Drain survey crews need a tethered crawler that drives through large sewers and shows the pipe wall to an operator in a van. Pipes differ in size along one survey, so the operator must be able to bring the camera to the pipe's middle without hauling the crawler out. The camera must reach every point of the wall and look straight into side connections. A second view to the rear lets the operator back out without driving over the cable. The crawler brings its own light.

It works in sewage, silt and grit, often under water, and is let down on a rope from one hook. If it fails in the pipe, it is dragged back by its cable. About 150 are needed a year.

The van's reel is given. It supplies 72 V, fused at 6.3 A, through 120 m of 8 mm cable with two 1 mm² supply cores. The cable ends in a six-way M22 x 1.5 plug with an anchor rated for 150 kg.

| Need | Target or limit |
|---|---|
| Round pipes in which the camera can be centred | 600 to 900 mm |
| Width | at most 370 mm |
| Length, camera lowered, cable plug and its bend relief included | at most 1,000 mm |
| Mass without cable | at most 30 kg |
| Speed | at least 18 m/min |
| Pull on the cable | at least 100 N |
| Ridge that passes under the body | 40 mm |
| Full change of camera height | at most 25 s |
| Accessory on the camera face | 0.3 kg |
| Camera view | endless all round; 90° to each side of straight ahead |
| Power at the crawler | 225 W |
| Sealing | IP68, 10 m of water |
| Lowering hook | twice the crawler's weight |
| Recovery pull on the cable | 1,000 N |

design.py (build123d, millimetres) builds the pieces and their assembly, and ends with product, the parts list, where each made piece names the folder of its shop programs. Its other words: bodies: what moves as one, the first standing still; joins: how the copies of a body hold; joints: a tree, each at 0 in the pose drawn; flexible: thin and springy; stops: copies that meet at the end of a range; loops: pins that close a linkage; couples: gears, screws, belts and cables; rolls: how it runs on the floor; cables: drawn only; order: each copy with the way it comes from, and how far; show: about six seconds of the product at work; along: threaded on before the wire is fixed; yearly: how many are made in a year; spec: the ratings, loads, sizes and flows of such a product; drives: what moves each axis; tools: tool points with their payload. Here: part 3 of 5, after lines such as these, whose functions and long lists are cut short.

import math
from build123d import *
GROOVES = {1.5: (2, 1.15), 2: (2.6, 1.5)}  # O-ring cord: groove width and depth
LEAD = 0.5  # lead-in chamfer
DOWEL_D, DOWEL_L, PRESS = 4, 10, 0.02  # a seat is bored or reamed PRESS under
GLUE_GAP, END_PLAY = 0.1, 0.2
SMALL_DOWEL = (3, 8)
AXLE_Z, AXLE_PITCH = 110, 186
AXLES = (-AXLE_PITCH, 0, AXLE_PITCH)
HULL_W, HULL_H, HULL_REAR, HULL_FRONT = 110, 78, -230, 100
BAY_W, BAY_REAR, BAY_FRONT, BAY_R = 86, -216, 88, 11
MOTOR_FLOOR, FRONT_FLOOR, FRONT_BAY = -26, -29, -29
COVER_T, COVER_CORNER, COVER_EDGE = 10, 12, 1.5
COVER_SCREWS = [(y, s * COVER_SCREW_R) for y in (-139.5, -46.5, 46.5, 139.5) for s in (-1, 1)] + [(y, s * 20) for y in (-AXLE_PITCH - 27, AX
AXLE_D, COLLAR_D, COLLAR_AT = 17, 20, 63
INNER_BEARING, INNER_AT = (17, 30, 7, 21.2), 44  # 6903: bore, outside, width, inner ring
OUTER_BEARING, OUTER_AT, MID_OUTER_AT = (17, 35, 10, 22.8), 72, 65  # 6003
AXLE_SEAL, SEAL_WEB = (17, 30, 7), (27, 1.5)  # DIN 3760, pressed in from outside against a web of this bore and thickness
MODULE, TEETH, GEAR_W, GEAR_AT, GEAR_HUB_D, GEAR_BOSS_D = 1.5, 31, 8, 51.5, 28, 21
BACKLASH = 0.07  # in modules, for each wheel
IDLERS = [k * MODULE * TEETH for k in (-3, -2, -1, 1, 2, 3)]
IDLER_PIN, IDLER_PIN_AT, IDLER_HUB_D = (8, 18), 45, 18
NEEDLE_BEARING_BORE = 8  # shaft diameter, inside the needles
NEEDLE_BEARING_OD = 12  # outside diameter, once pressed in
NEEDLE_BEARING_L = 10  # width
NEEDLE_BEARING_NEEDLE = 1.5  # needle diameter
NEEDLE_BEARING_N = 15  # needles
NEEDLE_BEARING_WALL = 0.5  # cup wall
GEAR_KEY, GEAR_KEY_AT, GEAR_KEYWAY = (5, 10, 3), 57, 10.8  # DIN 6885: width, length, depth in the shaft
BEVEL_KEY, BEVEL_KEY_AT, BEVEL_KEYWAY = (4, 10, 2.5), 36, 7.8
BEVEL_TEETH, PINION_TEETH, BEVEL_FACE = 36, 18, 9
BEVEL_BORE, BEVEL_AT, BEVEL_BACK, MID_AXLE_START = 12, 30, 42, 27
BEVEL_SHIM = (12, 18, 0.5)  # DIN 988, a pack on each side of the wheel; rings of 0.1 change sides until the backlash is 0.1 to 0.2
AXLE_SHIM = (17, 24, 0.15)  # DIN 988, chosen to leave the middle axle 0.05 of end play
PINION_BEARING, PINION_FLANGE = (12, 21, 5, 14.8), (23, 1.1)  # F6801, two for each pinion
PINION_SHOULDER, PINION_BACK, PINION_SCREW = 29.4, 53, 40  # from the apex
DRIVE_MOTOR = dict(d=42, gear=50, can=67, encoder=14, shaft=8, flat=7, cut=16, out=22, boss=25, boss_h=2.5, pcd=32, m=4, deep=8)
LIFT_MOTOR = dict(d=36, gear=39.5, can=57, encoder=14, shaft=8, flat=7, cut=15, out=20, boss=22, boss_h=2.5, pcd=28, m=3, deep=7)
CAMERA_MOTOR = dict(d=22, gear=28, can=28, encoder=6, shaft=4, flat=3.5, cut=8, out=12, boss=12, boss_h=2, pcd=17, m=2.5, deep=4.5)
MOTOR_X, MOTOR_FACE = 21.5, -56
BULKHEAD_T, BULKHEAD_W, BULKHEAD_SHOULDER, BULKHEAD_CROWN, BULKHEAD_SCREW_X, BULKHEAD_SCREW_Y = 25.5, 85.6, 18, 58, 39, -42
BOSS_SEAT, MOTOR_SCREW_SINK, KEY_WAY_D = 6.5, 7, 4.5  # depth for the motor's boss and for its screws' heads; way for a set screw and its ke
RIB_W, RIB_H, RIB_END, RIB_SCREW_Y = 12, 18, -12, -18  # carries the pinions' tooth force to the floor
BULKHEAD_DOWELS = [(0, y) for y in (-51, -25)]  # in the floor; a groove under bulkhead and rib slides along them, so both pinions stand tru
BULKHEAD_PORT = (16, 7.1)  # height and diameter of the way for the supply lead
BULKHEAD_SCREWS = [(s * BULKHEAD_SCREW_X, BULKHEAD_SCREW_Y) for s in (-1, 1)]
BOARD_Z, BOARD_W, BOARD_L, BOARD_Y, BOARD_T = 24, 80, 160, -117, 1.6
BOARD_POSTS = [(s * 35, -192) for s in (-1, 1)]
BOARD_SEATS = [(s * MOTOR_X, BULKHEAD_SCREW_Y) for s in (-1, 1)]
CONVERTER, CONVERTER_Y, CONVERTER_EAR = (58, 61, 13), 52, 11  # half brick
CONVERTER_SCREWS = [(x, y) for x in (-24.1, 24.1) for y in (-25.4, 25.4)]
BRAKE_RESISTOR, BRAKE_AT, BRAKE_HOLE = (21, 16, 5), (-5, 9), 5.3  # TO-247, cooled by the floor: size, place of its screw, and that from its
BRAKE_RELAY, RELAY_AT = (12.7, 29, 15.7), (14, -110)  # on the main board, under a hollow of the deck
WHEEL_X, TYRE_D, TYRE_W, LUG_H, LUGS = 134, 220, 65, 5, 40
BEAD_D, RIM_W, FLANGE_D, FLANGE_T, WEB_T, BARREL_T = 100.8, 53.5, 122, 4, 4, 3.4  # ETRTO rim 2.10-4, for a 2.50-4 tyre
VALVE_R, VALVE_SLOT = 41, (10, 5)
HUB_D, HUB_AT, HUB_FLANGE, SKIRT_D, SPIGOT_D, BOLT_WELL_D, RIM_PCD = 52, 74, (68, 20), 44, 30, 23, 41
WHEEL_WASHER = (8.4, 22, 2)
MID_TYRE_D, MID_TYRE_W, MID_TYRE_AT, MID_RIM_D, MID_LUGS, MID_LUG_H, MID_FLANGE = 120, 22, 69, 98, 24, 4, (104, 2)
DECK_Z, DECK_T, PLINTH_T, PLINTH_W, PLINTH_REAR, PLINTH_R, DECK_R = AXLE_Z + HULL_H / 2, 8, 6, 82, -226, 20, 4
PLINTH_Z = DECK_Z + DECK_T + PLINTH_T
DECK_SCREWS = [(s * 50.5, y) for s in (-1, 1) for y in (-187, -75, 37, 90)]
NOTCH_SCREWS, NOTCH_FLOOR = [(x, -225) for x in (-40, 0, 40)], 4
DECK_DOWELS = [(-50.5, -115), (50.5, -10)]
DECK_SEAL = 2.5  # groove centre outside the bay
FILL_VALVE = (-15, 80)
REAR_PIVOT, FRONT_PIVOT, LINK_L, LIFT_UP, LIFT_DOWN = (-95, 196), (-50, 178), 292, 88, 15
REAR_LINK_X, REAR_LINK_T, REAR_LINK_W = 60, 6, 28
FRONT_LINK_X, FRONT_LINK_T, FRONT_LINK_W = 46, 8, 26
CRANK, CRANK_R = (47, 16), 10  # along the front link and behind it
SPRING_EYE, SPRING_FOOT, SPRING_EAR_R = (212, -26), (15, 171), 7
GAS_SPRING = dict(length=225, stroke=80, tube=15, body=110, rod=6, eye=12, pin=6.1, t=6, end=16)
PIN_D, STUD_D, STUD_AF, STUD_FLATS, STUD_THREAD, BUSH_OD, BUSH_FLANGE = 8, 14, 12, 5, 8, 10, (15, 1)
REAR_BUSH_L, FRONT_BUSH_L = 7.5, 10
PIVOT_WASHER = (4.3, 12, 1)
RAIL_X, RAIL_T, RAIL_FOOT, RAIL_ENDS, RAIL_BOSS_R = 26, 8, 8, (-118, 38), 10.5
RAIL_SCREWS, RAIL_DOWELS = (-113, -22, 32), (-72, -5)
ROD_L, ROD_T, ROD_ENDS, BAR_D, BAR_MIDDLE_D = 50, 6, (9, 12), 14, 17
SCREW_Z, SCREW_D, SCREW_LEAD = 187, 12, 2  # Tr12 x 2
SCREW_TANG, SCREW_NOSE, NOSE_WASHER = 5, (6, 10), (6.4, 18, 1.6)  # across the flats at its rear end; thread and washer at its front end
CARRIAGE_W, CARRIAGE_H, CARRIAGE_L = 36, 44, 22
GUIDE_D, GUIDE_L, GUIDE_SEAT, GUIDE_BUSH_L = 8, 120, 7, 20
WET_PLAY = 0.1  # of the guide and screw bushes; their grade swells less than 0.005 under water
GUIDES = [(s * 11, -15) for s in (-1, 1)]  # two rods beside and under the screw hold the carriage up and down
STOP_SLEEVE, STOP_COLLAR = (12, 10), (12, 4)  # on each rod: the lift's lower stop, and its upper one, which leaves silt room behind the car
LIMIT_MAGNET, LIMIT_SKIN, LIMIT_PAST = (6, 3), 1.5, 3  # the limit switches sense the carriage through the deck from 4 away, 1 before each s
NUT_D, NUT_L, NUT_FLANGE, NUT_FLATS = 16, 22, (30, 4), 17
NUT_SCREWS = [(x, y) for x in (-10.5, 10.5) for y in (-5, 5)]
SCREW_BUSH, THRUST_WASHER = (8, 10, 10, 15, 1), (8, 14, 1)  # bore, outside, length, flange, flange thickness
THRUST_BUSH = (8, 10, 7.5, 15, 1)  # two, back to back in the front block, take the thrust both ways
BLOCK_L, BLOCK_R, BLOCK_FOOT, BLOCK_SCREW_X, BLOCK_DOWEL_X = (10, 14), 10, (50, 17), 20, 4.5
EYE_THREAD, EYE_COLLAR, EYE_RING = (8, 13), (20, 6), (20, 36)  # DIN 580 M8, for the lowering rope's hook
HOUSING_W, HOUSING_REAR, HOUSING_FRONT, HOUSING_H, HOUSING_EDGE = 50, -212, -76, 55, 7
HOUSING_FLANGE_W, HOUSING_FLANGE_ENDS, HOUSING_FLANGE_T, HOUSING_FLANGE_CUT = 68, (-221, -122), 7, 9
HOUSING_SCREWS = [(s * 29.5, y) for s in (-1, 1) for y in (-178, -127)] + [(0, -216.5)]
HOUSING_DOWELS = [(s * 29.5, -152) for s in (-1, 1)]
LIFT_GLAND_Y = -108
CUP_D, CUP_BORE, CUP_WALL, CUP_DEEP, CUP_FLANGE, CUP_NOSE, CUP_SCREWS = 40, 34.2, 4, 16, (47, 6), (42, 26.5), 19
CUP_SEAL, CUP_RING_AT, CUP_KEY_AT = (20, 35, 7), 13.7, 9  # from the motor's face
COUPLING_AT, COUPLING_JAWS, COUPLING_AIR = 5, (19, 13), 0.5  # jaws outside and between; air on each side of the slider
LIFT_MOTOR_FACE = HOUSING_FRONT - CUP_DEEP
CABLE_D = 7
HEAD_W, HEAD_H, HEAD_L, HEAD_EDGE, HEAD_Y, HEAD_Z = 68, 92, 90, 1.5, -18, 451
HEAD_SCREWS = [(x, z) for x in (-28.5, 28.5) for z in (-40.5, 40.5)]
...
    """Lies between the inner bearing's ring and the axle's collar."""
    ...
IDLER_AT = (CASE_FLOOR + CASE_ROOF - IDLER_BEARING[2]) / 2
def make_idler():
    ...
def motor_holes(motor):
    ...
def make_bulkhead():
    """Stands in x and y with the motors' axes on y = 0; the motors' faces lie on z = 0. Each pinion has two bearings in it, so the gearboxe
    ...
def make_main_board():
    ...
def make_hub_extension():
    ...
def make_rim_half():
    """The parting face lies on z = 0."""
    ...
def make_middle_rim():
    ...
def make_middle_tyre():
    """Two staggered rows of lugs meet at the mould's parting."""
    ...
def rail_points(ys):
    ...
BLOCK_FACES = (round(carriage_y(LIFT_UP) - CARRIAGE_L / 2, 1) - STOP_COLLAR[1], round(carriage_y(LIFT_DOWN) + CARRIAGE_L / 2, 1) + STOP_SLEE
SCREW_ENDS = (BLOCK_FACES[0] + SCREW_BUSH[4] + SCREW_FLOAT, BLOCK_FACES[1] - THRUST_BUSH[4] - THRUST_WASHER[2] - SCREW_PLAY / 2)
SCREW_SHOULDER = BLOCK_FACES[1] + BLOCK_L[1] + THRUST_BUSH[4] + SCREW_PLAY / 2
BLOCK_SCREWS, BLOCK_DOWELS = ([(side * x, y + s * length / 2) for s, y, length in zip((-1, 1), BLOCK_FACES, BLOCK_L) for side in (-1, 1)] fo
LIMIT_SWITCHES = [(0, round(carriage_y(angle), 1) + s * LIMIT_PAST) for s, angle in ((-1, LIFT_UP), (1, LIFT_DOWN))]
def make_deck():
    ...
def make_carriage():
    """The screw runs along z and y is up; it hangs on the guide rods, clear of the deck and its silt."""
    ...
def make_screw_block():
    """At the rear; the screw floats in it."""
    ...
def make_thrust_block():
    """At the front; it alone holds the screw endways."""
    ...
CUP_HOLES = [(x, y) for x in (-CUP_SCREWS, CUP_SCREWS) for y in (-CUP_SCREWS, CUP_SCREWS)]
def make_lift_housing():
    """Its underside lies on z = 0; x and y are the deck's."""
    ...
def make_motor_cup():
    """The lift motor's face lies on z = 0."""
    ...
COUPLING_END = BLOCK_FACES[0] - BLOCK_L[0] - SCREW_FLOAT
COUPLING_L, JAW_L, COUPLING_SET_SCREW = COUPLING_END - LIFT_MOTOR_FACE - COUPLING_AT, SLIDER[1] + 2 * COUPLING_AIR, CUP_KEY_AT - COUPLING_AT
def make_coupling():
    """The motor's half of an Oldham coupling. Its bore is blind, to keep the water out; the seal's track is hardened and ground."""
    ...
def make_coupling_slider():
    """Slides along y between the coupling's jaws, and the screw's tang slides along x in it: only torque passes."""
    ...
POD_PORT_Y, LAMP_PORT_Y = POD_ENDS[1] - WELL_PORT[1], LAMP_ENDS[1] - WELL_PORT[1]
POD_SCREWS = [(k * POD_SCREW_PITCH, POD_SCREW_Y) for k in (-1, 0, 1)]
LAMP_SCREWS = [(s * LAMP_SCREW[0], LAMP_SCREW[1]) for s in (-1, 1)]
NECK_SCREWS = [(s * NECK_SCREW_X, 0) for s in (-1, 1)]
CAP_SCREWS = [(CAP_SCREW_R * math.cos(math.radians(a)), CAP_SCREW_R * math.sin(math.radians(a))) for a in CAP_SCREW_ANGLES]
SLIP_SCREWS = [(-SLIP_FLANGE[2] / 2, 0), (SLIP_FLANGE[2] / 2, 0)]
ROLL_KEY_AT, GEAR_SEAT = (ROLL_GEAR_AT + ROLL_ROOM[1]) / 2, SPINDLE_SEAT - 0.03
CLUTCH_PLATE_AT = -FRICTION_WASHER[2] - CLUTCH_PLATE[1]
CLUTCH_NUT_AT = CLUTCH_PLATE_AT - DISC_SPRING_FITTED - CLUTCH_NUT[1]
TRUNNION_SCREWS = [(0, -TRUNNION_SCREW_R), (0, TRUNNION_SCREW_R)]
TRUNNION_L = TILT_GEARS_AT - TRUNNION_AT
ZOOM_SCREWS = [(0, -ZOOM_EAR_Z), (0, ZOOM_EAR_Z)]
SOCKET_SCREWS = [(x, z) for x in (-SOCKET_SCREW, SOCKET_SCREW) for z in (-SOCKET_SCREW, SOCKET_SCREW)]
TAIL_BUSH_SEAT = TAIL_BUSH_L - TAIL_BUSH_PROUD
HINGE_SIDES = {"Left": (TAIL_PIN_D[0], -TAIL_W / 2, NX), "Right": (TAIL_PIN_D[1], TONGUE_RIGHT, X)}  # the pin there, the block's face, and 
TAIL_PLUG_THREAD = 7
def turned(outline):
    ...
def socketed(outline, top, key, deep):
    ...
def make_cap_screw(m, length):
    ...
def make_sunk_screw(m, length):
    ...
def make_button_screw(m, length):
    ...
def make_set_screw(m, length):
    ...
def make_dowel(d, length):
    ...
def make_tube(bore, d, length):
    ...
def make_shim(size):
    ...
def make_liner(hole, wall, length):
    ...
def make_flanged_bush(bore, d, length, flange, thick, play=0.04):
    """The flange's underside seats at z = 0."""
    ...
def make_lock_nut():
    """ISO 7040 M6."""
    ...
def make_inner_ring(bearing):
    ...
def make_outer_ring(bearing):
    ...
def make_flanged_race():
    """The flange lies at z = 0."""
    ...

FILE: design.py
def make_needle_bearing_cup():
    with BuildPart() as cup:
        Cylinder(NEEDLE_BEARING_OD / 2, NEEDLE_BEARING_L)
        fillet(cup.edges().filter_by(GeomType.CIRCLE), 0.8 * NEEDLE_BEARING_WALL)  # drawn and rolled over
        Cylinder(NEEDLE_BEARING_OD / 2 - NEEDLE_BEARING_WALL, NEEDLE_BEARING_L - 2 * NEEDLE_BEARING_WALL, mode=Mode.SUBTRACT)
        Cylinder(NEEDLE_BEARING_BORE / 2 + 0.2 * NEEDLE_BEARING_NEEDLE, NEEDLE_BEARING_L, mode=Mode.SUBTRACT)  # the lips keep the cage in
    return Pos(0, 0, NEEDLE_BEARING_L / 2) * cup.part


def make_needle_bearing_needles():
    middle, room = (NEEDLE_BEARING_BORE + NEEDLE_BEARING_NEEDLE) / 2, NEEDLE_BEARING_L - 2 * NEEDLE_BEARING_WALL
    with BuildPart() as needles:
        Cylinder(middle + 0.25 * NEEDLE_BEARING_NEEDLE, room - 0.2)  # the cage
        Cylinder(middle - 0.2 * NEEDLE_BEARING_NEEDLE, room, mode=Mode.SUBTRACT)
        with PolarLocations(middle, NEEDLE_BEARING_N):
            Cylinder(NEEDLE_BEARING_NEEDLE / 2 - 0.01, room - 0.4 * NEEDLE_BEARING_NEEDLE - 0.6)
    return Pos(0, 0, NEEDLE_BEARING_L / 2) * needles.part


def make_shaft_seal(size):
    """One lip keeps the water out, the other the air in."""
    d, outside, w = size
    h = outside - d
    side = [(d + 0.26 * h, 0.45 * w), (d, 0.2 * w), (d + 0.25 * h, 0.05 * w), (d + 0.42 * h, 0.05 * w), (d + 0.42 * h, 0.38 * w), (d + 0.72 * h, 0.38 * w), (d + 0.75 * h, 0), (outside, 0, 0.4)]
    return turned(side + [(c[0], w - c[1], *c[2:]) for c in side[::-1]])


def make_o_ring(bore, cord=1.5):
    with BuildPart() as ring:
        Torus((bore + cord) / 2, cord / 2)
    return ring.part


def make_laid_ring(line, cord):
    """An O-ring as it lies in a groove along that outline."""
    path = line.outer_wire()
    return Solid.sweep(Wire.make_circle(cord / 2, Plane(path @ 0, z_dir=path % 0)), path)


def make_key(key):
    w, length, _ = key
    with BuildPart() as part:
        extrude(centred(length, w, w / 2), amount=w)
    return part.part


def make_circlip(groove, outside, thick):
    with BuildPart() as clip:
        with BuildSketch():
            Circle(outside / 2)
            with Locations(*[(s * 2.2, -outside / 2) for s in (-1, 1)]):
                Circle(1.4)
            Circle(groove / 2, mode=Mode.SUBTRACT)
            Rectangle(1.4, outside, align=(Align.CENTER, Align.MAX), mode=Mode.SUBTRACT)
        extrude(amount=thick)
    return clip.part


def make_standoff(length):
    with BuildPart() as post:
        extrude(hexagon(5), amount=length, dir=Z)
        Cylinder(1.5, 4, align=(Align.CENTER, Align.CENTER, Align.MAX))
        holes(face_at((0, 0, length), Z), [(0, 0)], [(3, 8)])
    return post.part


def motor_end(motor):
    return motor["gear"] + motor["can"] + motor["encoder"]


def make_motor_case(motor):
    """The gearbox's face lies on z = 0, the encoder's socket is at -y."""
    d, gear, back, end = motor["d"], -motor["gear"], -motor["gear"] - motor["can"], -motor_end(motor)
    with BuildPart() as case:
        revolve(half_section([(0, end), (0.9 * d, end, 0.6), (0.9 * d, back), (d - 0.2, back, 1), (d - 0.2, gear), (d, gear), (d, 0, 0.4), (motor["boss"], 0), (motor["boss"], motor["boss_h"]),
                              (motor["shaft"] + 0.1, motor["boss_h"]), (motor["shaft"] + 0.1, -motor["deep"]), (0, -motor["deep"])]), Axis.Z)
        holes(face_at((0, 0, 0), Z), motor_holes(motor), [(motor["m"], motor["deep"])])
        with Locations((0, -0.2 * d, end - d / 20)):
            Box(0.36 * d, 0.12 * d, d / 10)
    return case.part


def make_motor_shaft(motor):
    d, out = motor["shaft"], motor["out"]
    with BuildPart() as shaft:
        revolve(half_section([(0, 0.1 - motor["deep"]), (d, 0.1 - motor["deep"]), (d, out, 0.3), (0, out)]), Axis.Z)
        with Locations((motor["flat"], 0, out - motor["cut"] / 2)):
            Box(d, d, motor["cut"], mode=Mode.SUBTRACT)
    return shaft.part


def bevel(teeth, mate, phase, back):
    """A straight bevel gear with its apex at the origin and its back toward +z; back is the rest of its section, from the heel round to the bore."""
    cone, radius = math.atan2(teeth, mate), MODULE * teeth / 2
    virtual, toe = teeth / math.cos(cone), 1 - BEVEL_FACE * math.sin(cone) / radius
    heel = lambda out, across=0.0: Vector(radius + out * math.cos(cone), across, MODULE * mate / 2 - out * math.sin(cone))
    side = flank(MODULE, virtual, BACKLASH)
    side.insert(0, (side[0][0] - 0.6, side[0][1]))
    up, down = ([heel(r * math.cos(h) - MODULE * virtual / 2, s * r * math.sin(h)) for r, h in side] for s in (-1, 1))
    ends = [Wire([Edge.make_spline([p * f for p in up]), Edge.make_line(up[-1] * f, down[-1] * f), Edge.make_spline([p * f for p in down]), Edge.make_line(down[0] * f, up[0] * f)]) for f in (toe, 1)]
    tooth, root, rim = Solid.make_loft(ends, True), heel(-1.25 * MODULE), heel(-1.25 * MODULE - 1.2)
    body = half_section([(2 * root.X * (toe - 0.01), root.Z * (toe - 0.01)), (2.02 * root.X, 1.01 * root.Z), (2.02 * rim.X, 1.01 * rim.Z), *back, (back[-1][0], root.Z * (toe - 0.01))])
    return Solid.revolve(body, 360, Axis.Z).fuse(*[tooth.rotate(Axis.Z, 360 * (k + phase) / teeth) for k in range(teeth)])


def make_bevel_wheel():
    back, front = BEVEL_BACK - MOTOR_X, BEVEL_AT - MOTOR_X
    with BuildPart() as wheel:
        add(bevel(BEVEL_TEETH, PINION_TEETH, 0, [(48, back - 1), (24, back - 1), (24, back), (BEVEL_BORE, back)]))
        revolve(half_section([(BEVEL_BORE, front), (22, front), (22, back - 2), (BEVEL_BORE, back - 2)]), Axis.Z)
        keyway(BEVEL_KEY[0], BEVEL_KEYWAY, 0, back)
    return wheel.part


def make_bevel_pinion():
    """Its long hub runs in two bearings and takes the motor's shaft in a D bore."""
    hub, shoulder, shaft = PINION_BEARING[0], PINION_BEARING[3], DRIVE_MOTOR["shaft"]
    flat, toe = DRIVE_MOTOR["flat"] + 0.02, -MOTOR_FACE - DRIVE_MOTOR["out"]
    with BuildPart() as pinion:
        add(bevel(PINION_TEETH, BEVEL_TEETH, 0, [(shoulder, PINION_SHOULDER - 0.5), (shoulder, PINION_SHOULDER), (hub, PINION_SHOULDER), (hub, PINION_BACK, LEAD), (shaft, PINION_BACK)]))
        with Locations((flat - shaft / 2, 0, toe)):
            Box(shaft - flat + 0.5, 0.75 * shaft, DRIVE_MOTOR["cut"] - 0.5, align=(Align.MIN, Align.CENTER, Align.MIN))  # the D bore's flat
        holes(face_at((hub / 2, 0, PINION_SCREW), X), [(0, 0)], [(4, hub / 2)])
    return pinion.part


TYRE_WALL = [(FLANGE_D / 2 + 0.5, RIM_W / 2), (80, TYRE_W / 2 - 1.5), (97, 22), (TYRE_D / 2 - LUG_H, 0)]  # radius and half width, from flange to crown


def tyre_section(inset, bead):
    wall = [Vector(r - inset * k / 3, 0, max(z - inset, 0) if z else 0) for k, (r, z) in enumerate(TYRE_WALL)]
    points = wall + [Vector(p.X, 0, -p.Z) for p in wall[-2::-1]]
    feet = [points[-1], Vector(bead, 0, points[-1].Z), Vector(bead, 0, points[0].Z), points[0]]
    return Face(Wire([Edge.make_spline(points), *[Edge.make_line(a, b) for a, b in zip(feet, feet[1:])]]))


def make_tyre():
    """Two rows of crown blocks and two rows of shoulder lugs, each staggered against its neighbour."""
    top, pitch = TYRE_D, 360 / LUGS
    crown = [(top - 16, 1), (top, 1), (top - 1.6, 10.5), (top - 19, 10.5)]
    shoulder = [(top - 22, 13), (top - 2.6, 13), (top - 11, 22.5), (top - 24, 29.5), (top - 42, TYRE_W / 2), (top - 52, TYRE_W / 2 - 0.6), (top - 52, 27)]
    with BuildPart() as tyre:
        revolve(tyre_section(0, BEAD_D / 2), Axis.Z)
        lugs = []
        for side, row, turn in ((1, crown, 0), (1, shoulder, 0.5), (-1, crown, 0.5), (-1, shoulder, 0)):
            lug = Solid.revolve(half_section([(d, side * z) for d, z in row]), 0.62 * pitch, Axis.Z)
            lugs += [lug.rotate(Axis.Z, pitch * (k + turn + 0.1)) for k in range(LUGS)]
        add(lugs)
        revolve(tyre_section(5, BEAD_D / 2 - 1), Axis.Z, mode=Mode.SUBTRACT)
    return tyre.part


def make_inner_tube():
    with BuildPart() as tube:
        revolve(tyre_section(5.2, BEAD_D / 2 + 0.1), Axis.Z)
        with Locations(Location(((VALVE_R + BEAD_D / 2) / 2, 0, 0), (0, 90, 0))):
            Cylinder(3.6, BEAD_D / 2 - VALVE_R + 2)
        with Locations((VALVE_R, 0, 10)):
            Cylinder(3.9, 28)  # bent valve with its cap
        revolve(tyre_section(6.7, BEAD_D / 2 + 1.6), Axis.Z, mode=Mode.SUBTRACT)
    return tube.part


def make_converter():
    w, length, h = CONVERTER
    with BuildPart() as brick:
        extrude(centred(w, length, 2), amount=h)
        holes(face_at((0, 0, h), Z), CONVERTER_SCREWS, [(7, h - CONVERTER_EAR), (3.3, h)])
        with Locations(*[(x, y, h + 2) for x in (-10, 10) for y in (-24, 24)]):
            Cylinder(1.5, 4)  # terminals
    return brick.part


def make_brake_resistor():
    """Its screw is at the origin, its leads point along x."""
    length, w, t = BRAKE_RESISTOR
    with BuildPart() as resistor:
        extrude(rounded(-BRAKE_HOLE, length - BRAKE_HOLE, -w / 2, w / 2, 0.5), amount=t)
        holes(face_at((0, 0, t), Z), [(0, 0)], [(3.6, t)])
        with Locations(*[(length - BRAKE_HOLE + 2, y, t / 2) for y in (-5, 5)]):
            Box(4, 1.5, 0.8)
    return resistor.part


def make_brake_relay():
    w, length, h = BRAKE_RELAY
    with BuildPart() as relay:
        extrude(centred(w, length, 0.5), amount=h)
    return relay.part

def make_lead_screw():
    (start, end), journal, root, (m, nose) = SCREW_ENDS, SCREW_BUSH[0], SCREW_D - SCREW_LEAD - 0.5, SCREW_NOSE
    lands = [start + k * SCREW_LEAD for k in range(round((end - start) / SCREW_LEAD))]
    turns = [c for z in lands for c in ((root, z + 0.25), (SCREW_D, z + 0.6), (SCREW_D, z + 1.4), (root, z + 1.75))]
    tip = COUPLING_END - JAW_L + COUPLING_AIR
    with BuildPart() as screw:
        revolve(half_section([(0, tip), (journal, tip, 0.3), (journal, start), (SCREW_D, start), *turns[2:-2], (SCREW_D, end), (journal, end),
                              (journal, SCREW_SHOULDER), (m, SCREW_SHOULDER), (m, SCREW_SHOULDER + nose, LEAD), (0, SCREW_SHOULDER + nose)]), Axis.Z)
        with Locations(*[(0, s * (SCREW_TANG + journal) / 2, COUPLING_END - JAW_L / 2) for s in (-1, 1)]):
            Box(journal, journal, JAW_L, mode=Mode.SUBTRACT)
    return screw.part


def make_lead_nut():
    with BuildPart() as nut:
        add(make_flanged_bush(SCREW_D, NUT_D, NUT_L, *NUT_FLANGE))
        Box(2 * NUT_FLANGE[0], NUT_FLATS, 2 * NUT_L, mode=Mode.INTERSECT)
        clearance(face_at((0, 0, NUT_FLANGE[1]), Z), NUT_SCREWS, 3, NUT_FLANGE[1])
    return nut.part


def make_lifting_eye():
    """Its collar seats at z = 0; the ring lies in x and z."""
    (m, length), (collar, high), (inner, outer) = EYE_THREAD, EYE_COLLAR, EYE_RING
    wire = (outer - inner) / 2
    with BuildPart() as eye:
        revolve(half_section([(0, -length), (m, -length, 0.75), (m, 0), (collar, 0), (collar, high / 2), (wire / 2, high), (0, high)]), Axis.Z)
        with Locations(Location((0, 0, outer / 2 + 0.1), (90, 0, 0))):
            Torus((outer - wire) / 2, wire / 2)
    return eye.part


def spring_eye(toward):
    """A flat eye at the origin, with its shank toward that side in x."""
    g = GAS_SPRING
    with BuildSketch(mode=Mode.PRIVATE) as eye:
        Circle(g["eye"] / 2)
        with Locations((toward * g["end"] / 2, 0)):
            Rectangle(g["end"], g["rod"] + 1)
        Circle(g["pin"] / 2, mode=Mode.SUBTRACT)
    return eye.sketch


def make_spring_tube():
    g = GAS_SPRING
    end = g["end"] + g["body"]
    with BuildPart() as tube:
        extrude(spring_eye(1), amount=g["t"] / 2, both=True)
        add(Solid.revolve(half_section([(0, g["end"]), (g["tube"], g["end"], 2), (g["tube"], end, 1), (g["rod"] + 0.1, end), (g["rod"] + 0.1, g["end"] + 4), (0, g["end"] + 4)]), 360, Axis.Z).rotate(Axis.Y, 90))
    return tube.part


def make_spring_rod():
    g = GAS_SPRING
    length = g["stroke"] + 30
    with BuildPart() as rod:
        extrude(spring_eye(-1), amount=g["t"] / 2, both=True)
        with Locations(Location((1 - g["end"] - length / 2, 0, 0), (0, 90, 0))):
            Cylinder(g["rod"] / 2 - 0.02, length)
    return rod.part


GLAND_H = 17


def make_gland():
    with BuildPart() as gland:
        revolve(half_section([(0, -6), (12, -6, 0.8), (12, 6), (14.6, 6), (14.6, GLAND_H, 2), (0, GLAND_H)]), Axis.Z)
        extrude(hexagon(15), amount=4, dir=Z)
        extrude(Plane.XY.offset(6) * hexagon(15), amount=6, dir=Z)
        holes(face_at((0, 0, GLAND_H), Z), [(0, 0)], [(CABLE_D + 0.1, GLAND_H + 6)])
    return gland.part


def make_elbow_gland():
    """Seats at z = 0 by its lock nut; the spout points along x."""
    nut, spout = ELBOW_DROP - ELBOW_BEND, face_at((ELBOW_BEND, 0, ELBOW_DROP), X)
    with BuildPart() as gland:
        revolve(half_section([(0, -6), (12, -6, 0.8), (12, 0), (0, 0)]), Axis.Z)
        extrude(hexagon(15), amount=nut, dir=Z)
        add(spout * turned([(0, 0), (12, 0), (12, 5), (14.6, 5), (14.6, ELBOW_REACH - ELBOW_BEND, 2), (0, ELBOW_REACH - ELBOW_BEND)]))
        extrude(spout.offset(5) * hexagon(15), amount=6, dir=X)
        for d, mode in ((12, Mode.ADD), (CABLE_D + 0.1, Mode.SUBTRACT)):
            revolve(Plane.XY.offset(nut) * Face(Wire.make_circle(d / 2)), Axis((ELBOW_BEND, 0, nut), Y), 90, mode=mode)
        holes(face_at((0, 0, nut), Z), [(0, 0)], [(CABLE_D + 0.1, nut + 6)])
        holes(spout.offset(ELBOW_REACH - ELBOW_BEND), [(0, 0)], [(CABLE_D + 0.1, ELBOW_REACH - ELBOW_BEND)])
    return gland.part


def make_fill_valve(cap):
    with BuildPart() as valve:
        revolve(half_section([(0, -7), (8, -7, 0.6), (8, 3), (8.5, 3), (8.5, 3 + cap, 1), (0, 3 + cap)]), Axis.Z)
        extrude(hexagon(11), amount=3, dir=Z)
    return valve.part


def make_screw_plug():
    return socketed([(0, -TAIL_PLUG_THREAD), (12, -TAIL_PLUG_THREAD, 0.6), (12, 0), (TAIL_PLUG_D, 0), (TAIL_PLUG_D, 3, 1), (0, 3)], 3, 6, 5)


def make_glass():
    return turned([(0, 0), (GLASS[0], 0, 0.2), (GLASS[0], GLASS[1], 0.2), (0, GLASS[1])])


def make_thermal_pad():
    with BuildPart() as pad:
        with BuildSketch():
            Circle(LED_BOARD_D / 2)
            add(rounded(-LED_BOARD_D, LED_WIRE_D / 2 - LED_WIRE_R, -LED_WIRE_D / 2, LED_WIRE_D / 2, LED_WIRE_D / 2), mode=Mode.SUBTRACT)
        extrude(amount=LED_PAD_T)
    return pad.part


def make_rear_camera():
    """Its back seats at z = 0."""
    d, end = WELL_D - 0.1, WELL_DEEP - 0.5
    return turned([(0, 0), (d, 0, LEAD), (d, 11, LEAD), (14, 11), (14, end, 0.6), (9, end), (7, end - 0.7), (0, end - 0.3)])


def make_zoom_module():
    """Its ears seat at z = 0."""
    w, h, length = ZOOM
    with BuildPart() as module:
        extrude(centred(w, h, 4), amount=-length)
        extrude(centred(12, 2 * ZOOM_EAR_Z + 7, 3), amount=2)
        revolve(half_section([(0, 0), (22, 0), (22, 16.5, 0.6), (17, 16.5), (15, 15), (0, 16)]), Axis.Z)
        clearance(face_at((0, 0, 2), Z), ZOOM_SCREWS, 2.5, 2)
    return module.part


def make_spot():
    d, length, tail = SPOT
    return turned([(0, -3), (tail - 1, -3), (tail - 1, 0), (d, 0), (d, length, 0.5), (0, length + 0.6)])


def make_slip_ring_stator():
    (d, length), (flange, thick, _) = SLIP_RING, SLIP_FLANGE
    with BuildPart() as stator:
        revolve(half_section([(SLIP_ROTOR[0] + 0.2, 0), (flange, 0), (flange, thick), (d, thick), (d, length, 0.5), (0, length), (0, length - 4), (SLIP_ROTOR[0] + 0.2, length - 4)]), Axis.Z)
        clearance(face_at((0, 0, thick), Z), SLIP_SCREWS, 2.5, thick)
    return stator.part


def make_slip_ring_rotor():
    d, out = SLIP_ROTOR
    return turned([(0, -out), (d, -out, 0.4), (d, SLIP_RING[1] - 4.1), (0, SLIP_RING[1] - 4.1)])


def make_tether_socket():
    w, t = SOCKET_FLANGE
    with BuildPart() as socket:
        extrude(centred(w, w, 3), amount=t)
        revolve(half_section([(0, -4), (SOCKET_ROOM[0] - 0.1, -4, 0.5), (SOCKET_ROOM[0] - 0.1, t), (SOCKET_D, t), (SOCKET_D, t + SOCKET_L, 0.8), (0, t + SOCKET_L)]), Axis.Z)
        countersunk(face_at((0, 0, t), Z), SOCKET_SCREWS, 3, t)
    return socket.part


PLUG_L = PLUG_NUT[1] + PLUG_NUT[2]


def make_tether_plug():
    """The coupling nut's mouth lies on z = 0."""
    (af, collar, nut), (body, long) = PLUG_NUT, PLUG_BODY
    with BuildPart() as plug:
        revolve(half_section([(0, 0), (af - 2, 0, 0.8), (af - 2, PLUG_L), (body, PLUG_L), (body, PLUG_L + long, 1), (0, PLUG_L + long)]), Axis.Z)
        extrude(Plane.XY.offset(collar) * hexagon(af), amount=nut - 2, dir=Z)
        holes(face_at((0, 0, 0), NZ), [(0, 0)], [(SOCKET_D, SOCKET_L - 1)])
    return plug.part


def make_bend_relief():
    end, spigot = SLEEVE[2], SLEEVE[1] - SLEEVE_WAIST
    return turned([(TETHER_D + 0.1, -spigot - 4), (end - 7, -spigot - 4), (end - 4.6, -spigot), (end - 6, -spigot), (end - 6, 0), (end - 1, 0), (TETHER_D + 4, RELIEF_L),
                   (TETHER_D + 0.1, RELIEF_L)])


# ---- Where each copy stands, and the body that it moves with

PLACES = {}


def stand(name, body, frame, points=((0, 0),), z=0.0, turn=0.0):
    PLACES.setdefault(name, []).extend((body, frame * Location((*p, z), (0, 0, turn))) for p in points)


def frame(origin, out, x=None):
    return face_at(origin, out, x).location


def flipped(place):
    return place * Rot(180, 0, 0)


def in_groove(cord):
    """Height of an O-ring's middle over the face that its groove is cut in."""
    return -GROOVES[cord][1] / 2


def meshing(tooth, toward, teeth, mate):
    """Where a tooth of the mate stands, if a tooth of the first wheel stands at tooth and the mate lies toward."""
    return toward + 180 + 180 / mate - (tooth - toward) * teeth / mate


def stand_pinion(body, place):
    """A camera pinion in its slip clutch, which moves with it"""
    for name, z in (("Camera pinion", 0), ("Clutch hub", 0), ("Friction washer", SMALL_W), ("Friction washer", -FRICTION_WASHER[2]), ("Clutch plate", CLUTCH_PLATE_AT), ("Clutch nut", CLUTCH_NUT_AT)):
        stand(name, body, place, z=z)
    stand("Disc spring", body, flipped(place * Pos(0, 0, CLUTCH_PLATE_AT)))


SIDES = {-1: "left", 1: "right"}
WHEELS = ("rear wheel", "middle wheel", "front wheel")
RING = in_groove(1.5)

stand("Hull", "hull", Pos(0, 0, AXLE_Z))
for side, hand in SIDES.items():
    across = frame((0, 0, AXLE_Z), (side, 0, 0))
    stand("Side cover", "hull", across, z=HULL_W / 2)
    stand("Cover O-ring", "hull", across, z=HULL_W / 2 - in_groove(2))
    stand("Cover screw", "hull", across, COVER_SCREWS, HULL_W / 2 + COVER_T)
    for k, y in enumerate(IDLERS):
        stand("Idler pin", "hull", across, [(y, 0)], IDLER_PIN_AT)
        stand("Idler", f"{hand} idler {k + 1}", across, [(y, 0)], GEAR_AT)
        stand("Idler bearing cup", f"{hand} idler {k + 1}", across, [(y, 0)], IDLER_AT)
        stand("Idler bearing needles", "hull", across, [(y, 0)], IDLER_AT)
    for y, wheel in zip(AXLES, WHEELS):
        body, axle, at = f"{hand} {wheel}", across * Pos(y, 0), END_AXLE if y else MID_AXLE
        stand("Axle" if y else "Middle axle", body, axle)
        for name, u in (("Inner bearing", INNER_AT), ("Outer bearing", at["bearing"])):
            stand(f"{name} race", "hull", axle, z=u)
            stand(f"{name} ring", body, axle, z=u)
        stand("Axle seal", "hull", axle, z=at["seal"])
        stand("Gear key", body, axle * frame((AXLE_D / 2 - GEAR_KEY[2], 0, GEAR_KEY_AT), X, Z))
        stand("Axle gear", body, axle, z=GEAR_AT)
        stand("Wheel washer", body, axle, z=at["end"] + 0.5)
        stand("Wheel bolt", body, axle, z=at["end"] + 0.5 + WHEEL_WASHER[2])
        if y:
            stand("Hub extension", body, axle, z=HUB_AT)
            stand("Rim half", body, flipped(axle * Pos(0, 0, WHEEL_X)))
            for name in ("Rim half", "Tyre", "Inner tube"):
                stand(name, body, axle, z=WHEEL_X)
            stand("Rim screw", body, axle, circle_of(RIM_PCD, 4), WHEEL_X + WEB_T)
        else:
            stand("Middle rim", body, axle, z=MID_TYRE_AT)
            stand("Middle tyre", body, axle, z=MID_TYRE_AT)
            stand("Bevel wheel", body, axle, z=MOTOR_X)
            stand("Bevel key", body, axle * frame((BEVEL_BORE / 2 - BEVEL_KEY[2], 0, BEVEL_KEY_AT), X, Z))
            stand("Axle shim", body, axle, z=COLLAR_AT - AXLE_SHIM[2])
            for u in (BEVEL_BACK, BEVEL_AT - BEVEL_SHIM[2]):
                stand("Bevel shim", body, axle, z=u)
            stand("Axle circlip", body, axle, z=BEVEL_AT - BEVEL_SHIM[2] - 1)
    motor = frame((side * MOTOR_X, MOTOR_FACE, AXLE_Z), Y)
    stand("Drive motor", "hull", motor)
    stand("Drive motor screw", "hull", motor, motor_holes(DRIVE_MOTOR), BULKHEAD_T - MOTOR_SCREW_SINK)
    for seat in (motor * Pos(0, 0, BOSS_SEAT - PINION_FLANGE[1]), flipped(motor * Pos(0, 0, BULKHEAD_T + PINION_FLANGE[1]))):
        stand("Pinion bearing race", "hull", seat)
        stand("Pinion bearing ring", f"{hand} motor", seat)
    shaft = motor * Rot(0, 0, 90)
    stand("Drive motor shaft", f"{hand} motor", shaft)
    stand("Bevel pinion", f"{hand} motor", flipped(shaft * Pos(0, 0, -MOTOR_FACE)))
    stand("Pinion set screw", f"{hand} motor", shaft * frame((DRIVE_MOTOR["flat"] - DRIVE_MOTOR["shaft"] / 2 + 6, 0, -MOTOR_FACE - PINION_SCREW), X))

level = Pos(0, 0, AXLE_Z)
stand("Bulkhead", "hull", frame((0, MOTOR_FACE, AXLE_Z), Y, NX))
stand("Bulkhead liner", "hull", frame((0, MOTOR_FACE, AXLE_Z + BULKHEAD_PORT[0]), Y))
stand("Bulkhead dowel", "hull", level, BULKHEAD_DOWELS, MOTOR_FLOOR - DOWEL_L / 2)
stand("Bulkhead screw", "hull", level, BULKHEAD_SCREWS, BULKHEAD_SHOULDER)
stand("Rib screw", "hull", level, [(0, RIB_SCREW_Y)], MOTOR_FLOOR + RIB_H)
stand("Board post", "hull", level, BOARD_POSTS, MOTOR_FLOOR)
stand("Main board", "hull", level, [(0, BOARD_Y)], BOARD_Z)
stand("Brake relay", "hull", level, [RELAY_AT], BOARD_Z + BOARD_T)
stand("Board screw", "hull", level, BOARD_POSTS + BOARD_SEATS, BOARD_Z + BOARD_T)
stand("Converter", "hull", level, [(0, CONVERTER_Y)], FRONT_FLOOR)
stand("Converter screw", "hull", level * Pos(0, CONVERTER_Y), CONVERTER_SCREWS, FRONT_FLOOR + CONVERTER_EAR)
stand("Brake resistor", "hull", level, [BRAKE_AT], FRONT_FLOOR)
stand("Resistor screw", "hull", level, [BRAKE_AT], FRONT_FLOOR + BRAKE_RESISTOR[2])

deck, plinth = Pos(0, 0, DECK_Z), Pos(0, 0, PLINTH_Z)
stand("Deck", "hull", deck)
stand("Deck O-ring", "hull", deck, z=-in_groove(2))
stand("Deck dowel", "hull", deck, DECK_DOWELS, -DOWEL_L / 2)
stand("Deck screw", "hull", deck, DECK_SCREWS, DECK_T)
stand("Notch screw", "hull", deck, NOTCH_SCREWS, NOTCH_FLOOR)
stand("Hull valve", "hull", plinth, [FILL_VALVE])
stand("Lift dowel", "hull", plinth, HOUSING_DOWELS + rail_points(RAIL_DOWELS) + BLOCK_DOWELS, -DOWEL_L / 2)
stand("Lift housing", "hull", plinth)
stand("Housing O-ring", "hull", plinth, z=-RING)
stand("Housing screw", "hull", plinth, HOUSING_SCREWS, HOUSING_FLANGE_T)
stand("Rail screw", "hull", plinth, rail_points(RAIL_SCREWS), RAIL_FOOT)
stand("Cable gland", "hull", plinth, [(0, LIFT_GLAND_Y)], HOUSING_H)

screw = frame((0, 0, SCREW_Z), Y, NX)
cup = screw * Pos(0, 0, LIFT_MOTOR_FACE)
stand("Motor cup", "hull", cup)
stand("Cup O-ring", "hull", cup, z=CUP_RING_AT)
stand("Cup screw", "hull", cup, CUP_HOLES, CUP_DEEP + CUP_FLANGE[1])
stand("Lift motor", "hull", cup)
stand("Lift motor screw", "hull", cup, motor_holes(LIFT_MOTOR), CUP_WALL)
stand("Cup seal", "hull", flipped(cup * Pos(0, 0, CUP_NOSE[1] - 0.5)))
stand("Lift motor shaft", "lift screw", cup)
stand("Coupling", "lift screw", cup, z=COUPLING_AT)
stand("Coupling set screw", "lift screw", cup * frame((LIFT_MOTOR["flat"] - LIFT_MOTOR["shaft"] / 2 + 6, 0, CUP_KEY_AT), X))
stand("Coupling slider", "lift screw", screw, z=COUPLING_END - JAW_L + COUPLING_AIR)
stand("Lead screw", "lift screw", screw)
rear_block, front_block = screw * Pos(0, 0, BLOCK_FACES[0]) * Rot(0, 180, 0), screw * Pos(0, 0, BLOCK_FACES[1])
stand("Screw block", "hull", rear_block)
stand("Screw bush", "hull", flipped(rear_block))
stand("Thrust block", "hull", front_block)
stand("Thrust bush", "hull", flipped(front_block))
stand("Thrust bush", "hull", front_block, z=BLOCK_L[1])
stand("Thrust washer", "lift screw", screw, z=SCREW_ENDS[1])
stand("Nose washer", "lift screw", screw, z=SCREW_SHOULDER)
stand("Nose nut", "lift screw", screw, z=SCREW_SHOULDER + NOSE_WASHER[2])
stand("Guide rod", "hull", screw, GUIDES, (sum(BLOCK_FACES) - GUIDE_L) / 2)
stand("Stop sleeve", "hull", screw, GUIDES, BLOCK_FACES[1] - STOP_SLEEVE[1])
stand("Stop collar", "hull", screw, GUIDES, BLOCK_FACES[0])
stand("Limit switch", "hull", plinth, LIMIT_SWITCHES, -LIMIT_SKIN - HOME_SWITCH[1])
stand("Block screw", "hull", plinth, BLOCK_SCREWS, BLOCK_FOOT[1])
CARRIAGE_AT, CRANK_AT, SPRING_AT = (carriage_y(LIFT_UP), SCREW_Z), on_link(CRANK), on_link(SPRING_EYE)
carriage = screw * Pos(0, 0, CARRIAGE_AT[0])
stand("Carriage", "carriage", carriage)
stand("Lead nut", "carriage", carriage, z=CARRIAGE_L / 2)
stand("Nut screw", "carriage", carriage, NUT_SCREWS, CARRIAGE_L / 2 + NUT_FLANGE[1])
stand("Guide bush", "carriage", carriage, GUIDES, -GUIDE_BUSH_L / 2)
stand("Lifting eye", "carriage", carriage * frame((0, CARRIAGE_H / 2, 0), Y, Z))
stand("Limit magnet", "carriage", carriage * frame((0, -CARRIAGE_H / 2, 0), Y))


def pin_at(side, u, point):
    """On a pivot (y, z), u from the centre plane, looking outward."""
    return frame((side * u, *point), (side, 0, 0))


def plate_at(side, u, thick, start, toward):
    """For a flat piece whose inner face is u from the centre plane, and whose x runs from start toward a point."""
    return frame((u if side > 0 else -u - thick, *start), X, (0, toward[0] - start[0], toward[1] - start[1]))


SPRING_X = FRONT_LINK_X - GAS_SPRING["t"] / 2 - 0.15
ROD_X = CARRIAGE_W / 2 + BUSH_FLANGE[1] + 0.1
stand("Cross bar", "front links", pin_at(1, 0, CRANK_AT))
for side, hand in SIDES.items():
    stand("Lift rail", "hull", plate_at(side, RAIL_X, RAIL_T, (0, PLINTH_Z), (1, PLINTH_Z)))
    for kind, study, link, u, thick, bush, foot, top in (("Rear", "Long stud", f"{hand} rear link", REAR_LINK_X, REAR_LINK_T, REAR_BUSH_L, REAR_PIVOT, REAR_TOP),
                                                         ("Front", "Short stud", "front links", FRONT_LINK_X, FRONT_LINK_T, FRONT_BUSH_L, FRONT_PIVOT, FRONT_TOP)):
        stand(f"{kind} link", link, plate_at(side, u, thick, foot, top))
        for body, point in (("hull", foot), ("head", top)):
            end = pin_at(side, u - BUSH_FLANGE[1] + bush + END_PLAY, point)
            stand(study, body, pin_at(side, HEAD_W / 2, point))
            stand(f"{kind} link bush", link, flipped(pin_at(side, u, point)))
            stand("Pivot washer", body, end)
            stand("Pivot screw", body, end, z=PIVOT_WASHER[2])
    stand("Bar washer", "front links", pin_at(side, FRONT_LINK_X + FRONT_LINK_T, CRANK_AT))
    stand("Bar screw", "front links", pin_at(side, FRONT_LINK_X + FRONT_LINK_T + PIVOT_WASHER[2], CRANK_AT))
    stand("Push rod", f"{hand} rod", plate_at(side, ROD_X, ROD_T, CARRIAGE_AT, CRANK_AT))
    stand("Rod foot bush", f"{hand} rod", flipped(pin_at(side, ROD_X, CARRIAGE_AT)))
    stand("Rod head bush", f"{hand} rod", flipped(pin_at(side, ROD_X, CRANK_AT)))
    stand("Rod pin", "carriage", pin_at(side, CARRIAGE_W / 2, CARRIAGE_AT))
    along = (0, SPRING_FOOT[0] - SPRING_AT[0], SPRING_FOOT[1] - SPRING_AT[1])
    stand("Gas spring tube", f"{hand} spring tube", frame((side * SPRING_X, *SPRING_AT), (side, 0, 0), along))
    stand("Gas spring rod", f"{hand} spring rod", frame((side * SPRING_X, *SPRING_FOOT), (side, 0, 0), along))
    stand("Spring top pin", "front links", flipped(pin_at(side, FRONT_LINK_X, SPRING_AT)))
    stand("Spring foot pin", "hull", pin_at(side, RAIL_X + RAIL_T, SPRING_FOOT))
    stand("Spring spacer", "hull", pin_at(side, RAIL_X + RAIL_T, SPRING_FOOT))

head = Pos(0, HEAD_Y, HEAD_Z)
ahead, behind = head * frame((0, 0, 0), Y, NX), head * frame((0, 0, 0), NY)
stand("Head block", "head", head)
neck = behind * Pos(0, 0, HEAD_L)
cap = neck * Pos(0, 0, NECK_L)
stand("Bracket screw", "head", neck, BRACKET_SCREWS)
stand("Neck", "head", neck)
stand("Neck O-ring", "head", neck, z=RING)
stand("Neck O-ring", "head", cap, z=-RING)
stand("Cable cap", "head", cap)
stand("Neck screw", "head", cap, NECK_SCREWS, CAP_FLOOR)
stand("Lid O-ring", "head", cap, z=CAP_L + RING)
stand("Cap lid", "head", cap, z=CAP_L)
stand("Lid screw", "head", cap, CAP_SCREWS, CAP_L + CAP_LID_T)
cap_gland = cap * frame((CAP_GLAND[0], -CAP_DROP, CAP_GLAND[1]), NY) * Rot(0, 0, 90 + ELBOW_SWING)
stand("Elbow gland", "head", cap_gland)
pod, lamp = head * Pos(0, 0, (HEAD_H + POD_H) / 2), head * Pos(0, 0, -(HEAD_H + LAMP_H) / 2)
stand("Pod", "head", pod)
stand("Pod screw", "head", pod, POD_SCREWS, POD_H / 2)
stand("Head valve", "head", pod * frame((POD_W / 2 - POD_VALVE_SEAT[1], POD_VALVE_Y, 0), X))
stand("Lamp housing", "head", lamp)
stand("Lamp screw", "head", lamp * frame((0, 0, LAMP_SINK - LAMP_H / 2), NZ, NX), LAMP_SCREWS)
stand("Port O-ring", "head", head, [(0, POD_PORT_Y)], HEAD_H / 2 + RING)
stand("Port O-ring", "head", head * frame((0, 0, -HEAD_H / 2), NZ, NX), [(0, LAMP_PORT_Y)], RING)
for name, face, x, screws in (("Rear bezel", pod * frame((0, POD_ENDS[0], 0), NY), POD_LAMP_X, POD_BEZEL_SCREWS), ("Front bezel", pod * frame((0, POD_ENDS[1], 0), Y, NX), POD_LAMP_X, POD_BEZEL_SCREWS),
                              ("Lamp bezel", lamp * frame((0, LAMP_ENDS[1], 0), Y, NX), LAMP_X, LAMP_BEZEL_SCREWS)):
    stand(name, "head", face)
    stand("Bezel screw", "head", face, screws, BEZEL_T)
    stand("Window", "head", face, [(-x, 0), (x, 0)])
    stand("Window O-ring", "head", face, [(-x, 0), (x, 0)], RING)
    for side, turn in ((-1, 180), (1, 0)):
        if name == "Rear bezel" and side < 0:
            stand("Rear camera", "head", face, [(-x, 0)], -WELL_DEEP)
        else:
            stand("Thermal pad", "head", face, [(side * x, 0)], -WELL_SEAT[1], turn)
            stand("LED board", "head", face, [(side * x, 0)], LED_PAD_T - WELL_SEAT[1], turn)

stand("Roll housing", "head", ahead)
stand("Head O-ring", "head", ahead, z=RING)
stand("Head dowel", "head", ahead, HEAD_DOWELS, -DOWEL_L / 2)
stand("Head screw", "head", ahead, HEAD_SCREWS, ROLL_PLATE_L - 5)
stand("Roll bearing race", "head", ahead, z=ROLL_ROOM[1])
stand("Clamp ring", "head", behind, z=-ROLL_ROOM[1])
stand("Clamp screw", "head", behind, circle_of(CLAMP_PCD, 4), CLAMP_RING[2] - ROLL_ROOM[1])
stand("Roll seal", "head", flipped(ahead * Pos(0, 0, ROLL_SEAL_AT + ROLL_SEAL[2])))
stand("Motor plate", "head", behind)
stand("Plate screw", "head", behind, MOTOR_PLATE_SCREWS, MOTOR_PLATE_T)
stand("Plate dowel", "head", behind, PLATE_DOWELS, -SMALL_DOWEL[1] / 2)
stand("Home switch", "head", behind, [(0, HOME_R)], HOME_GAP - ROLL_GEAR_AT)
roll_motor, pinion_turn = ahead * Pos(0, -SMALL_CENTRES, -MOTOR_PLATE_T), meshing(0, -90, SMALL_TEETH, SMALL_PINION)
stand("Camera motor", "head", roll_motor)
stand("Roll motor screw", "head", roll_motor, motor_holes(CAMERA_MOTOR), MOTOR_PLATE_T)
stand("Camera motor shaft", "roll pinion", roll_motor, turn=pinion_turn)
stand_pinion("roll pinion", roll_motor * Pos(0, 0, MOTOR_PLATE_T + ROLL_GEAR_AT) * Rot(0, 0, pinion_turn))
stand("Slip ring stator", "head", behind, z=MOTOR_PLATE_T)
stand("Slip ring screw", "head", behind, SLIP_SCREWS, MOTOR_PLATE_T + SLIP_FLANGE[1])
stand("Head post", "head", behind, HEAD_POSTS, MOTOR_PLATE_T)
stand("Head board", "head", behind, [(0, HEAD_BOARD_Z)], MOTOR_PLATE_T + HEAD_POST_L)
stand("Board screw", "head", behind, HEAD_POSTS, MOTOR_PLATE_T + HEAD_POST_L + BOARD_T)

fork = head * Pos(0, FORK_Y, 0)
stand("Slip ring rotor", "fork", behind, z=MOTOR_PLATE_T)
stand("Spindle", "fork", ahead)
stand("Rotor sleeve", "fork", ahead, z=SPINDLE_AT)
stand("Spindle liner", "fork", ahead, z=FORK_Y + SPINDLE_SPIGOT[1] - 1 - SPINDLE_LINER_L)
stand("Roll bearing ring", "fork", ahead, z=ROLL_ROOM[1])
stand("Roll gear", "fork", ahead, z=ROLL_GEAR_AT)
stand("Home magnet", "fork", ahead, [(0, HOME_R)], ROLL_GEAR_AT)
stand("Roll key", "fork", ahead * frame((SPINDLE_SEAT / 2 - ROLL_KEY[2], 0, ROLL_KEY_AT), X, Z))
stand("Spindle circlip", "fork", ahead, z=ROLL_GEAR_AT - 1.2, turn=180)
stand("Spindle O-ring", "fork", ahead, z=FORK_Y - RING)
stand("Fork screw", "fork", behind, FORK_SCREWS, SPINDLE_FLANGE[1] - FORK_Y)
stand("Fork", "fork", fork)

for side in SIDES:
    arm = fork * frame((0, 0, 0), (side, 0, 0))
    trunnion = arm * Pos(TILT_Y, 0, TRUNNION_AT)
    stand("Arm cover", "fork", arm, z=FORK_W / 2)
    stand("Arm O-ring", "fork", arm, z=FORK_W / 2 + RING)
    stand("Arm screw", "fork", arm, ARM_SCREWS, FORK_W / 2 + ARM_COVER_T)
    stand("Tilt bush", "fork", arm, [(TILT_Y, 0)], ARM_FLOOR)
    stand("Tilt seal", "fork", arm, [(TILT_Y, 0)], TILT_SEAL_AT)
    stand("Tilt gear" if side > 0 else "Hollow trunnion", "camera", trunnion)
    stand("Trunnion screw", "camera", trunnion, TRUNNION_SCREWS, TRUNNION_L + (SMALL_W - TILT_GEAR_SINK if side > 0 else TRUNNION_FLANGE[1] - TRUNNION_SINK))
    stand("Trunnion O-ring", "camera", trunnion, z=TRUNNION_RING_AT - TRUNNION_AT)
stand("Trunnion liner", "camera", fork * frame((-TRUNNION_AT, TILT_Y, 0), NX))
fork_board = fork * frame((-ARM_FLOOR, FORK_BOARD_Y, 0), NX)
stand("Fork board", "fork", fork_board)
stand("Board screw", "fork", fork_board, FORK_BOARD_HOLES, BOARD_T)
tilt_motor = arm * Pos(TILT_MOTOR_Y, 0, TILT_MOTOR_FACE)
stand("Camera motor", "fork", tilt_motor)
stand("Tilt motor screw", "fork", tilt_motor, motor_holes(CAMERA_MOTOR), ARM_FLOOR - CLUTCH_ROOM[1] - TILT_MOTOR_FACE)
stand("Camera motor shaft", "tilt pinion", tilt_motor)
stand_pinion("tilt pinion", tilt_motor * Pos(0, 0, TILT_GEARS_AT - TILT_MOTOR_FACE))
stand("Tilt pin", "fork", arm, [(TILT_IDLER_Y, 0)], ARM_FLOOR - 5.5)
stand("Tilt stop pin", "fork", arm, [(TILT_IDLER_Y, TILT_STOP_R)], ARM_FLOOR - TILT_STOP_DEEP)
stand("Tilt idler", "tilt idler", arm, [(TILT_IDLER_Y, 0)], TILT_GEARS_AT)
shell = fork * Pos(0, TILT_Y, 0)
look = shell * frame((0, SHELL_FRONT, 0), Y, NX)
stand("Camera shell", "camera", shell)
stand("Zoom module", "camera", look, z=-SHELL_STEP[1])
stand("Zoom screw", "camera", look, ZOOM_SCREWS, 2 - SHELL_STEP[1])
stand("Face O-ring", "camera", look, z=RING)
stand("Camera face", "camera", look)
stand("Face screw", "camera", look, FACE_SCREWS, FACE_T)
stand("LED spot", "camera", look, SPOTS, FACE_T - SPOT[1])
stand("Window O-ring", "camera", look, z=FACE_T + RING)
stand("Window", "camera", look, z=FACE_T)
stand("Camera bezel", "camera", look, z=FACE_T)
stand("Bezel screw", "camera", look, circle_of(FRONT_BEZEL_PCD, 4, 0), FACE_T + BEZEL_T)

seat = Pos(0, HULL_REAR, TAIL_Z)
hinge, inward = seat * Pos(0, HINGE_Y, 0), seat * frame((0, 0, 0), Y, NX)
stand("Tail seat", "hull", seat)
stand("Seat O-ring", "hull", inward, z=in_groove(2))
stand("Seat dowel", "hull", inward, SEAT_DOWELS, -DOWEL_L / 2)
stand("Seat screw", "hull", inward, SEAT_SCREWS, BAY_REAR - HULL_REAR)
stand("Tail pin", "hull", hinge * frame((0, 0, 0), X))
for name, (_, x) in TAIL_RINGS.items():
    stand(name, "hull", hinge * frame((x, 0, 0), X))
stand("Tail dowel", "hull", hinge * frame((SEAT_CHEEKS[1], 0, 0), X), [(0, -TAIL_DOWEL_R)], TAIL_PIN_HEAD[1] - SMALL_DOWEL[1])
stand("Tail liner", "hull", hinge * frame((SEAT_WIRE[0], TAIL_PIN_D[2] / 2 + LEAD, 0), Y))
stand("Pin liner", "hull", hinge * frame((SEAT_WIRE[0], TAIL_PIN_D[1] / 2 - PIN_LINER_L, 0), Y))
for hand, (_, x, out) in HINGE_SIDES.items():
    stand(f"{hand} tail bush", "tail", hinge * frame((x, 0, 0), out), z=-TAIL_BUSH_SEAT)
    stand(f"{hand} hinge O-ring", "tail", hinge * frame((x, 0, 0), out), z=-TAIL_BUSH_SEAT - HINGE_GROOVE[0] / 2)
stand("Tail pin plug", "hull", hinge * frame((SEAT_CHEEKS[0], 0, 0), NX))
stand("Tail block", "tail", hinge)
socket = hinge * frame((0, -TAIL_L, 0), NY)
plug = socket * Pos(0, 0, SOCKET_FLANGE[1] + 1)
stand("Socket O-ring", "tail", socket, z=RING)
stand("Tether socket", "tail", socket)
stand("Socket screw", "tail", socket, SOCKET_SCREWS, SOCKET_FLANGE[1])
stand("Tether plug", "tail", plug)
stand("Plug sleeve", "tail", plug, z=PLUG_L)
stand("Bend relief", "tail", plug, z=PLUG_L + SLEEVE[1])


def placed(shape, name):
    return [place * shape for _, place in PLACES[name]]


if __name__ == "__main__":
    assembly = Compound(children=[
        *placed(make_hull(), "Hull"),  # Hull
        *placed(make_side_cover(), "Side cover"),  # Side cover
        *placed(make_laid_ring(cover_seal_line(), 2), "Cover O-ring"),  # Cover O-ring
        *placed(make_sunk_screw(4, 16), "Cover screw"),  # Cover screw
        *placed(make_dowel(*IDLER_PIN), "Idler pin"),  # Idler pin
        *placed(make_idler(), "Idler"),  # Idler
        *placed(make_needle_bearing_cup(), "Idler bearing cup"),  # Idler bearing cup
        *placed(make_needle_bearing_needles(), "Idler bearing needles"),  # Idler bearing needles
        *placed(make_axle(), "Axle"),  # Axle
        *placed(make_middle_axle(), "Middle axle"),  # Middle axle
        *placed(make_outer_ring(INNER_BEARING), "Inner bearing race"),  # Inner bearing race
        *placed(make_inner_ring(INNER_BEARING), "Inner bearing ring"),  # Inner bearing ring
        *placed(make_outer_ring(OUTER_BEARING), "Outer bearing race"),  # Outer bearing race
        *placed(make_inner_ring(OUTER_BEARING), "Outer bearing ring"),  # Outer bearing ring
        *placed(make_shaft_seal(AXLE_SEAL), "Axle seal"),  # Axle seal
        *placed(make_key(GEAR_KEY), "Gear key"),  # Gear key
        *placed(make_axle_gear(), "Axle gear"),  # Axle gear
        *placed(make_bevel_wheel(), "Bevel wheel"),  # Bevel wheel
        *placed(make_key(BEVEL_KEY), "Bevel key"),  # Bevel key
        *placed(make_shim(BEVEL_SHIM), "Bevel shim"),  # Bevel shim
        *placed(make_shim(AXLE_SHIM), "Axle shim"),  # Axle shim
        *placed(make_circlip(11.5, 15, 1), "Axle circlip"),  # Axle circlip
        *placed(make_bevel_pinion(), "Bevel pinion"),  # Bevel pinion
        *placed(make_set_screw(4, 6), "Pinion set screw"),  # Pinion set screw
        *placed(make_flanged_race(), "Pinion bearing race"),  # Pinion bearing race
        *placed(make_inner_ring(PINION_BEARING), "Pinion bearing ring"),  # Pinion bearing ring
        *placed(make_motor_case(DRIVE_MOTOR), "Drive motor"),  # Drive motor
        *placed(make_motor_shaft(DRIVE_MOTOR), "Drive motor shaft"),  # Drive motor shaft
        *placed(make_cap_screw(4, 25), "Drive motor screw"),  # Drive motor screw
        *placed(make_bulkhead(), "Bulkhead"),  # Bulkhead
        *placed(make_dowel(DOWEL_D, DOWEL_L), "Bulkhead dowel"),  # Bulkhead dowel
        *placed(make_liner(BULKHEAD_PORT[1], 0.5, BULKHEAD_T), "Bulkhead liner"),  # Bulkhead liner
        *placed(make_cap_screw(4, 50), "Bulkhead screw"),  # Bulkhead screw
        *placed(make_cap_screw(4, 25), "Rib screw"),  # Rib screw
        *placed(make_standoff(BOARD_Z - MOTOR_FLOOR), "Board post"),  # Board post
        *placed(make_main_board(), "Main board"),  # Main board
        *placed(make_brake_relay(), "Brake relay"),  # Brake relay
        *placed(make_cap_screw(3, 6), "Board screw"),  # Board screw
        *placed(make_converter(), "Converter"),  # Converter
        *placed(make_cap_screw(3, 16), "Converter screw"),  # Converter screw
        *placed(make_brake_resistor(), "Brake resistor"),  # Brake resistor
        *placed(make_cap_screw(3, 10), "Resistor screw"),  # Resistor screw
        *placed(make_hub_extension(), "Hub extension"),  # Hub extension
        *placed(make_rim_half(), "Rim half"),  # Rim half
        *placed(make_tyre(), "Tyre"),  # Tyre
        *placed(make_inner_tube(), "Inner tube"),  # Inner tube
        *placed(make_cap_screw(5, 16), "Rim screw"),  # Rim screw
        *placed(make_tube(*WHEEL_WASHER), "Wheel washer"),  # Wheel washer
        *placed(make_button_screw(8, 16), "Wheel bolt"),  # Wheel bolt
        *placed(make_middle_rim(), "Middle rim"),  # Middle rim
        *placed(make_middle_tyre(), "Middle tyre"),  # Middle tyre
        *placed(make_deck(), "Deck"),  # Deck
        *placed(make_laid_ring(bay_line(DECK_SEAL), 2), "Deck O-ring"),  # Deck O-ring
        *placed(make_dowel(DOWEL_D, DOWEL_L), "Deck dowel"),  # Deck dowel
        *placed(make_button_screw(4, 16), "Deck screw"),  # Deck screw
        *placed(make_cap_screw(4, 12), "Notch screw"),  # Notch screw
        *placed(make_fill_valve(8), "Hull valve"),  # Hull valve
        *placed(make_dowel(DOWEL_D, DOWEL_L), "Lift dowel"),  # Lift dowel
        *placed(make_lift_housing(), "Lift housing"),  # Lift housing
        *placed(make_laid_ring(housing_room_line(SEAL_LAND), 1.5), "Housing O-ring"),  # Housing O-ring
        *placed(make_cap_screw(4, 14), "Housing screw"),  # Housing screw
        *placed(make_gland(), "Cable gland"),  # Cable gland
        *placed(make_motor_cup(), "Motor cup"),  # Motor cup
        *placed(make_o_ring(CUP_D - 2.65), "Cup O-ring"),  # Cup O-ring
        *placed(make_cap_screw(3, 12), "Cup screw"),  # Cup screw
        *placed(make_shaft_seal(CUP_SEAL), "Cup seal"),  # Cup seal
        *placed(make_motor_case(LIFT_MOTOR), "Lift motor"),  # Lift motor
        *placed(make_motor_shaft(LIFT_MOTOR), "Lift motor shaft"),  # Lift motor shaft
        *placed(make_cap_screw(3, 10), "Lift motor screw"),  # Lift motor screw
        *placed(make_coupling(), "Coupling"),  # Coupling
        *placed(make_set_screw(4, 6), "Coupling set screw"),  # Coupling set screw
        *placed(make_coupling_slider(), "Coupling slider"),  # Coupling slider
        *placed(make_lead_screw(), "Lead screw"),  # Lead screw
        *placed(make_lead_nut(), "Lead nut"),  # Lead nut
        *placed(make_cap_screw(3, 10), "Nut screw"),  # Nut screw
        *placed(make_carriage(), "Carriage"),  # Carriage
        *placed(make_screw_block(), "Screw block"),  # Screw block
        *placed(make_flanged_bush(*SCREW_BUSH, WET_PLAY), "Screw bush"),  # Screw bush
        *placed(make_thrust_block(), "Thrust block"),  # Thrust block
        *placed(make_flanged_bush(*THRUST_BUSH, WET_PLAY), "Thrust bush"),  # Thrust bush
        *placed(make_shim(THRUST_WASHER), "Thrust washer"),  # Thrust washer
        *placed(make_tube(*NOSE_WASHER), "Nose washer"),  # Nose washer
        *placed(make_lock_nut(), "Nose nut"),  # Nose nut
        *placed(make_dowel(GUIDE_D, GUIDE_L), "Guide rod"),  # Guide rod
        *placed(make_tube(GUIDE_D + WET_PLAY, BUSH_OD, GUIDE_BUSH_L), "Guide bush"),  # Guide bush
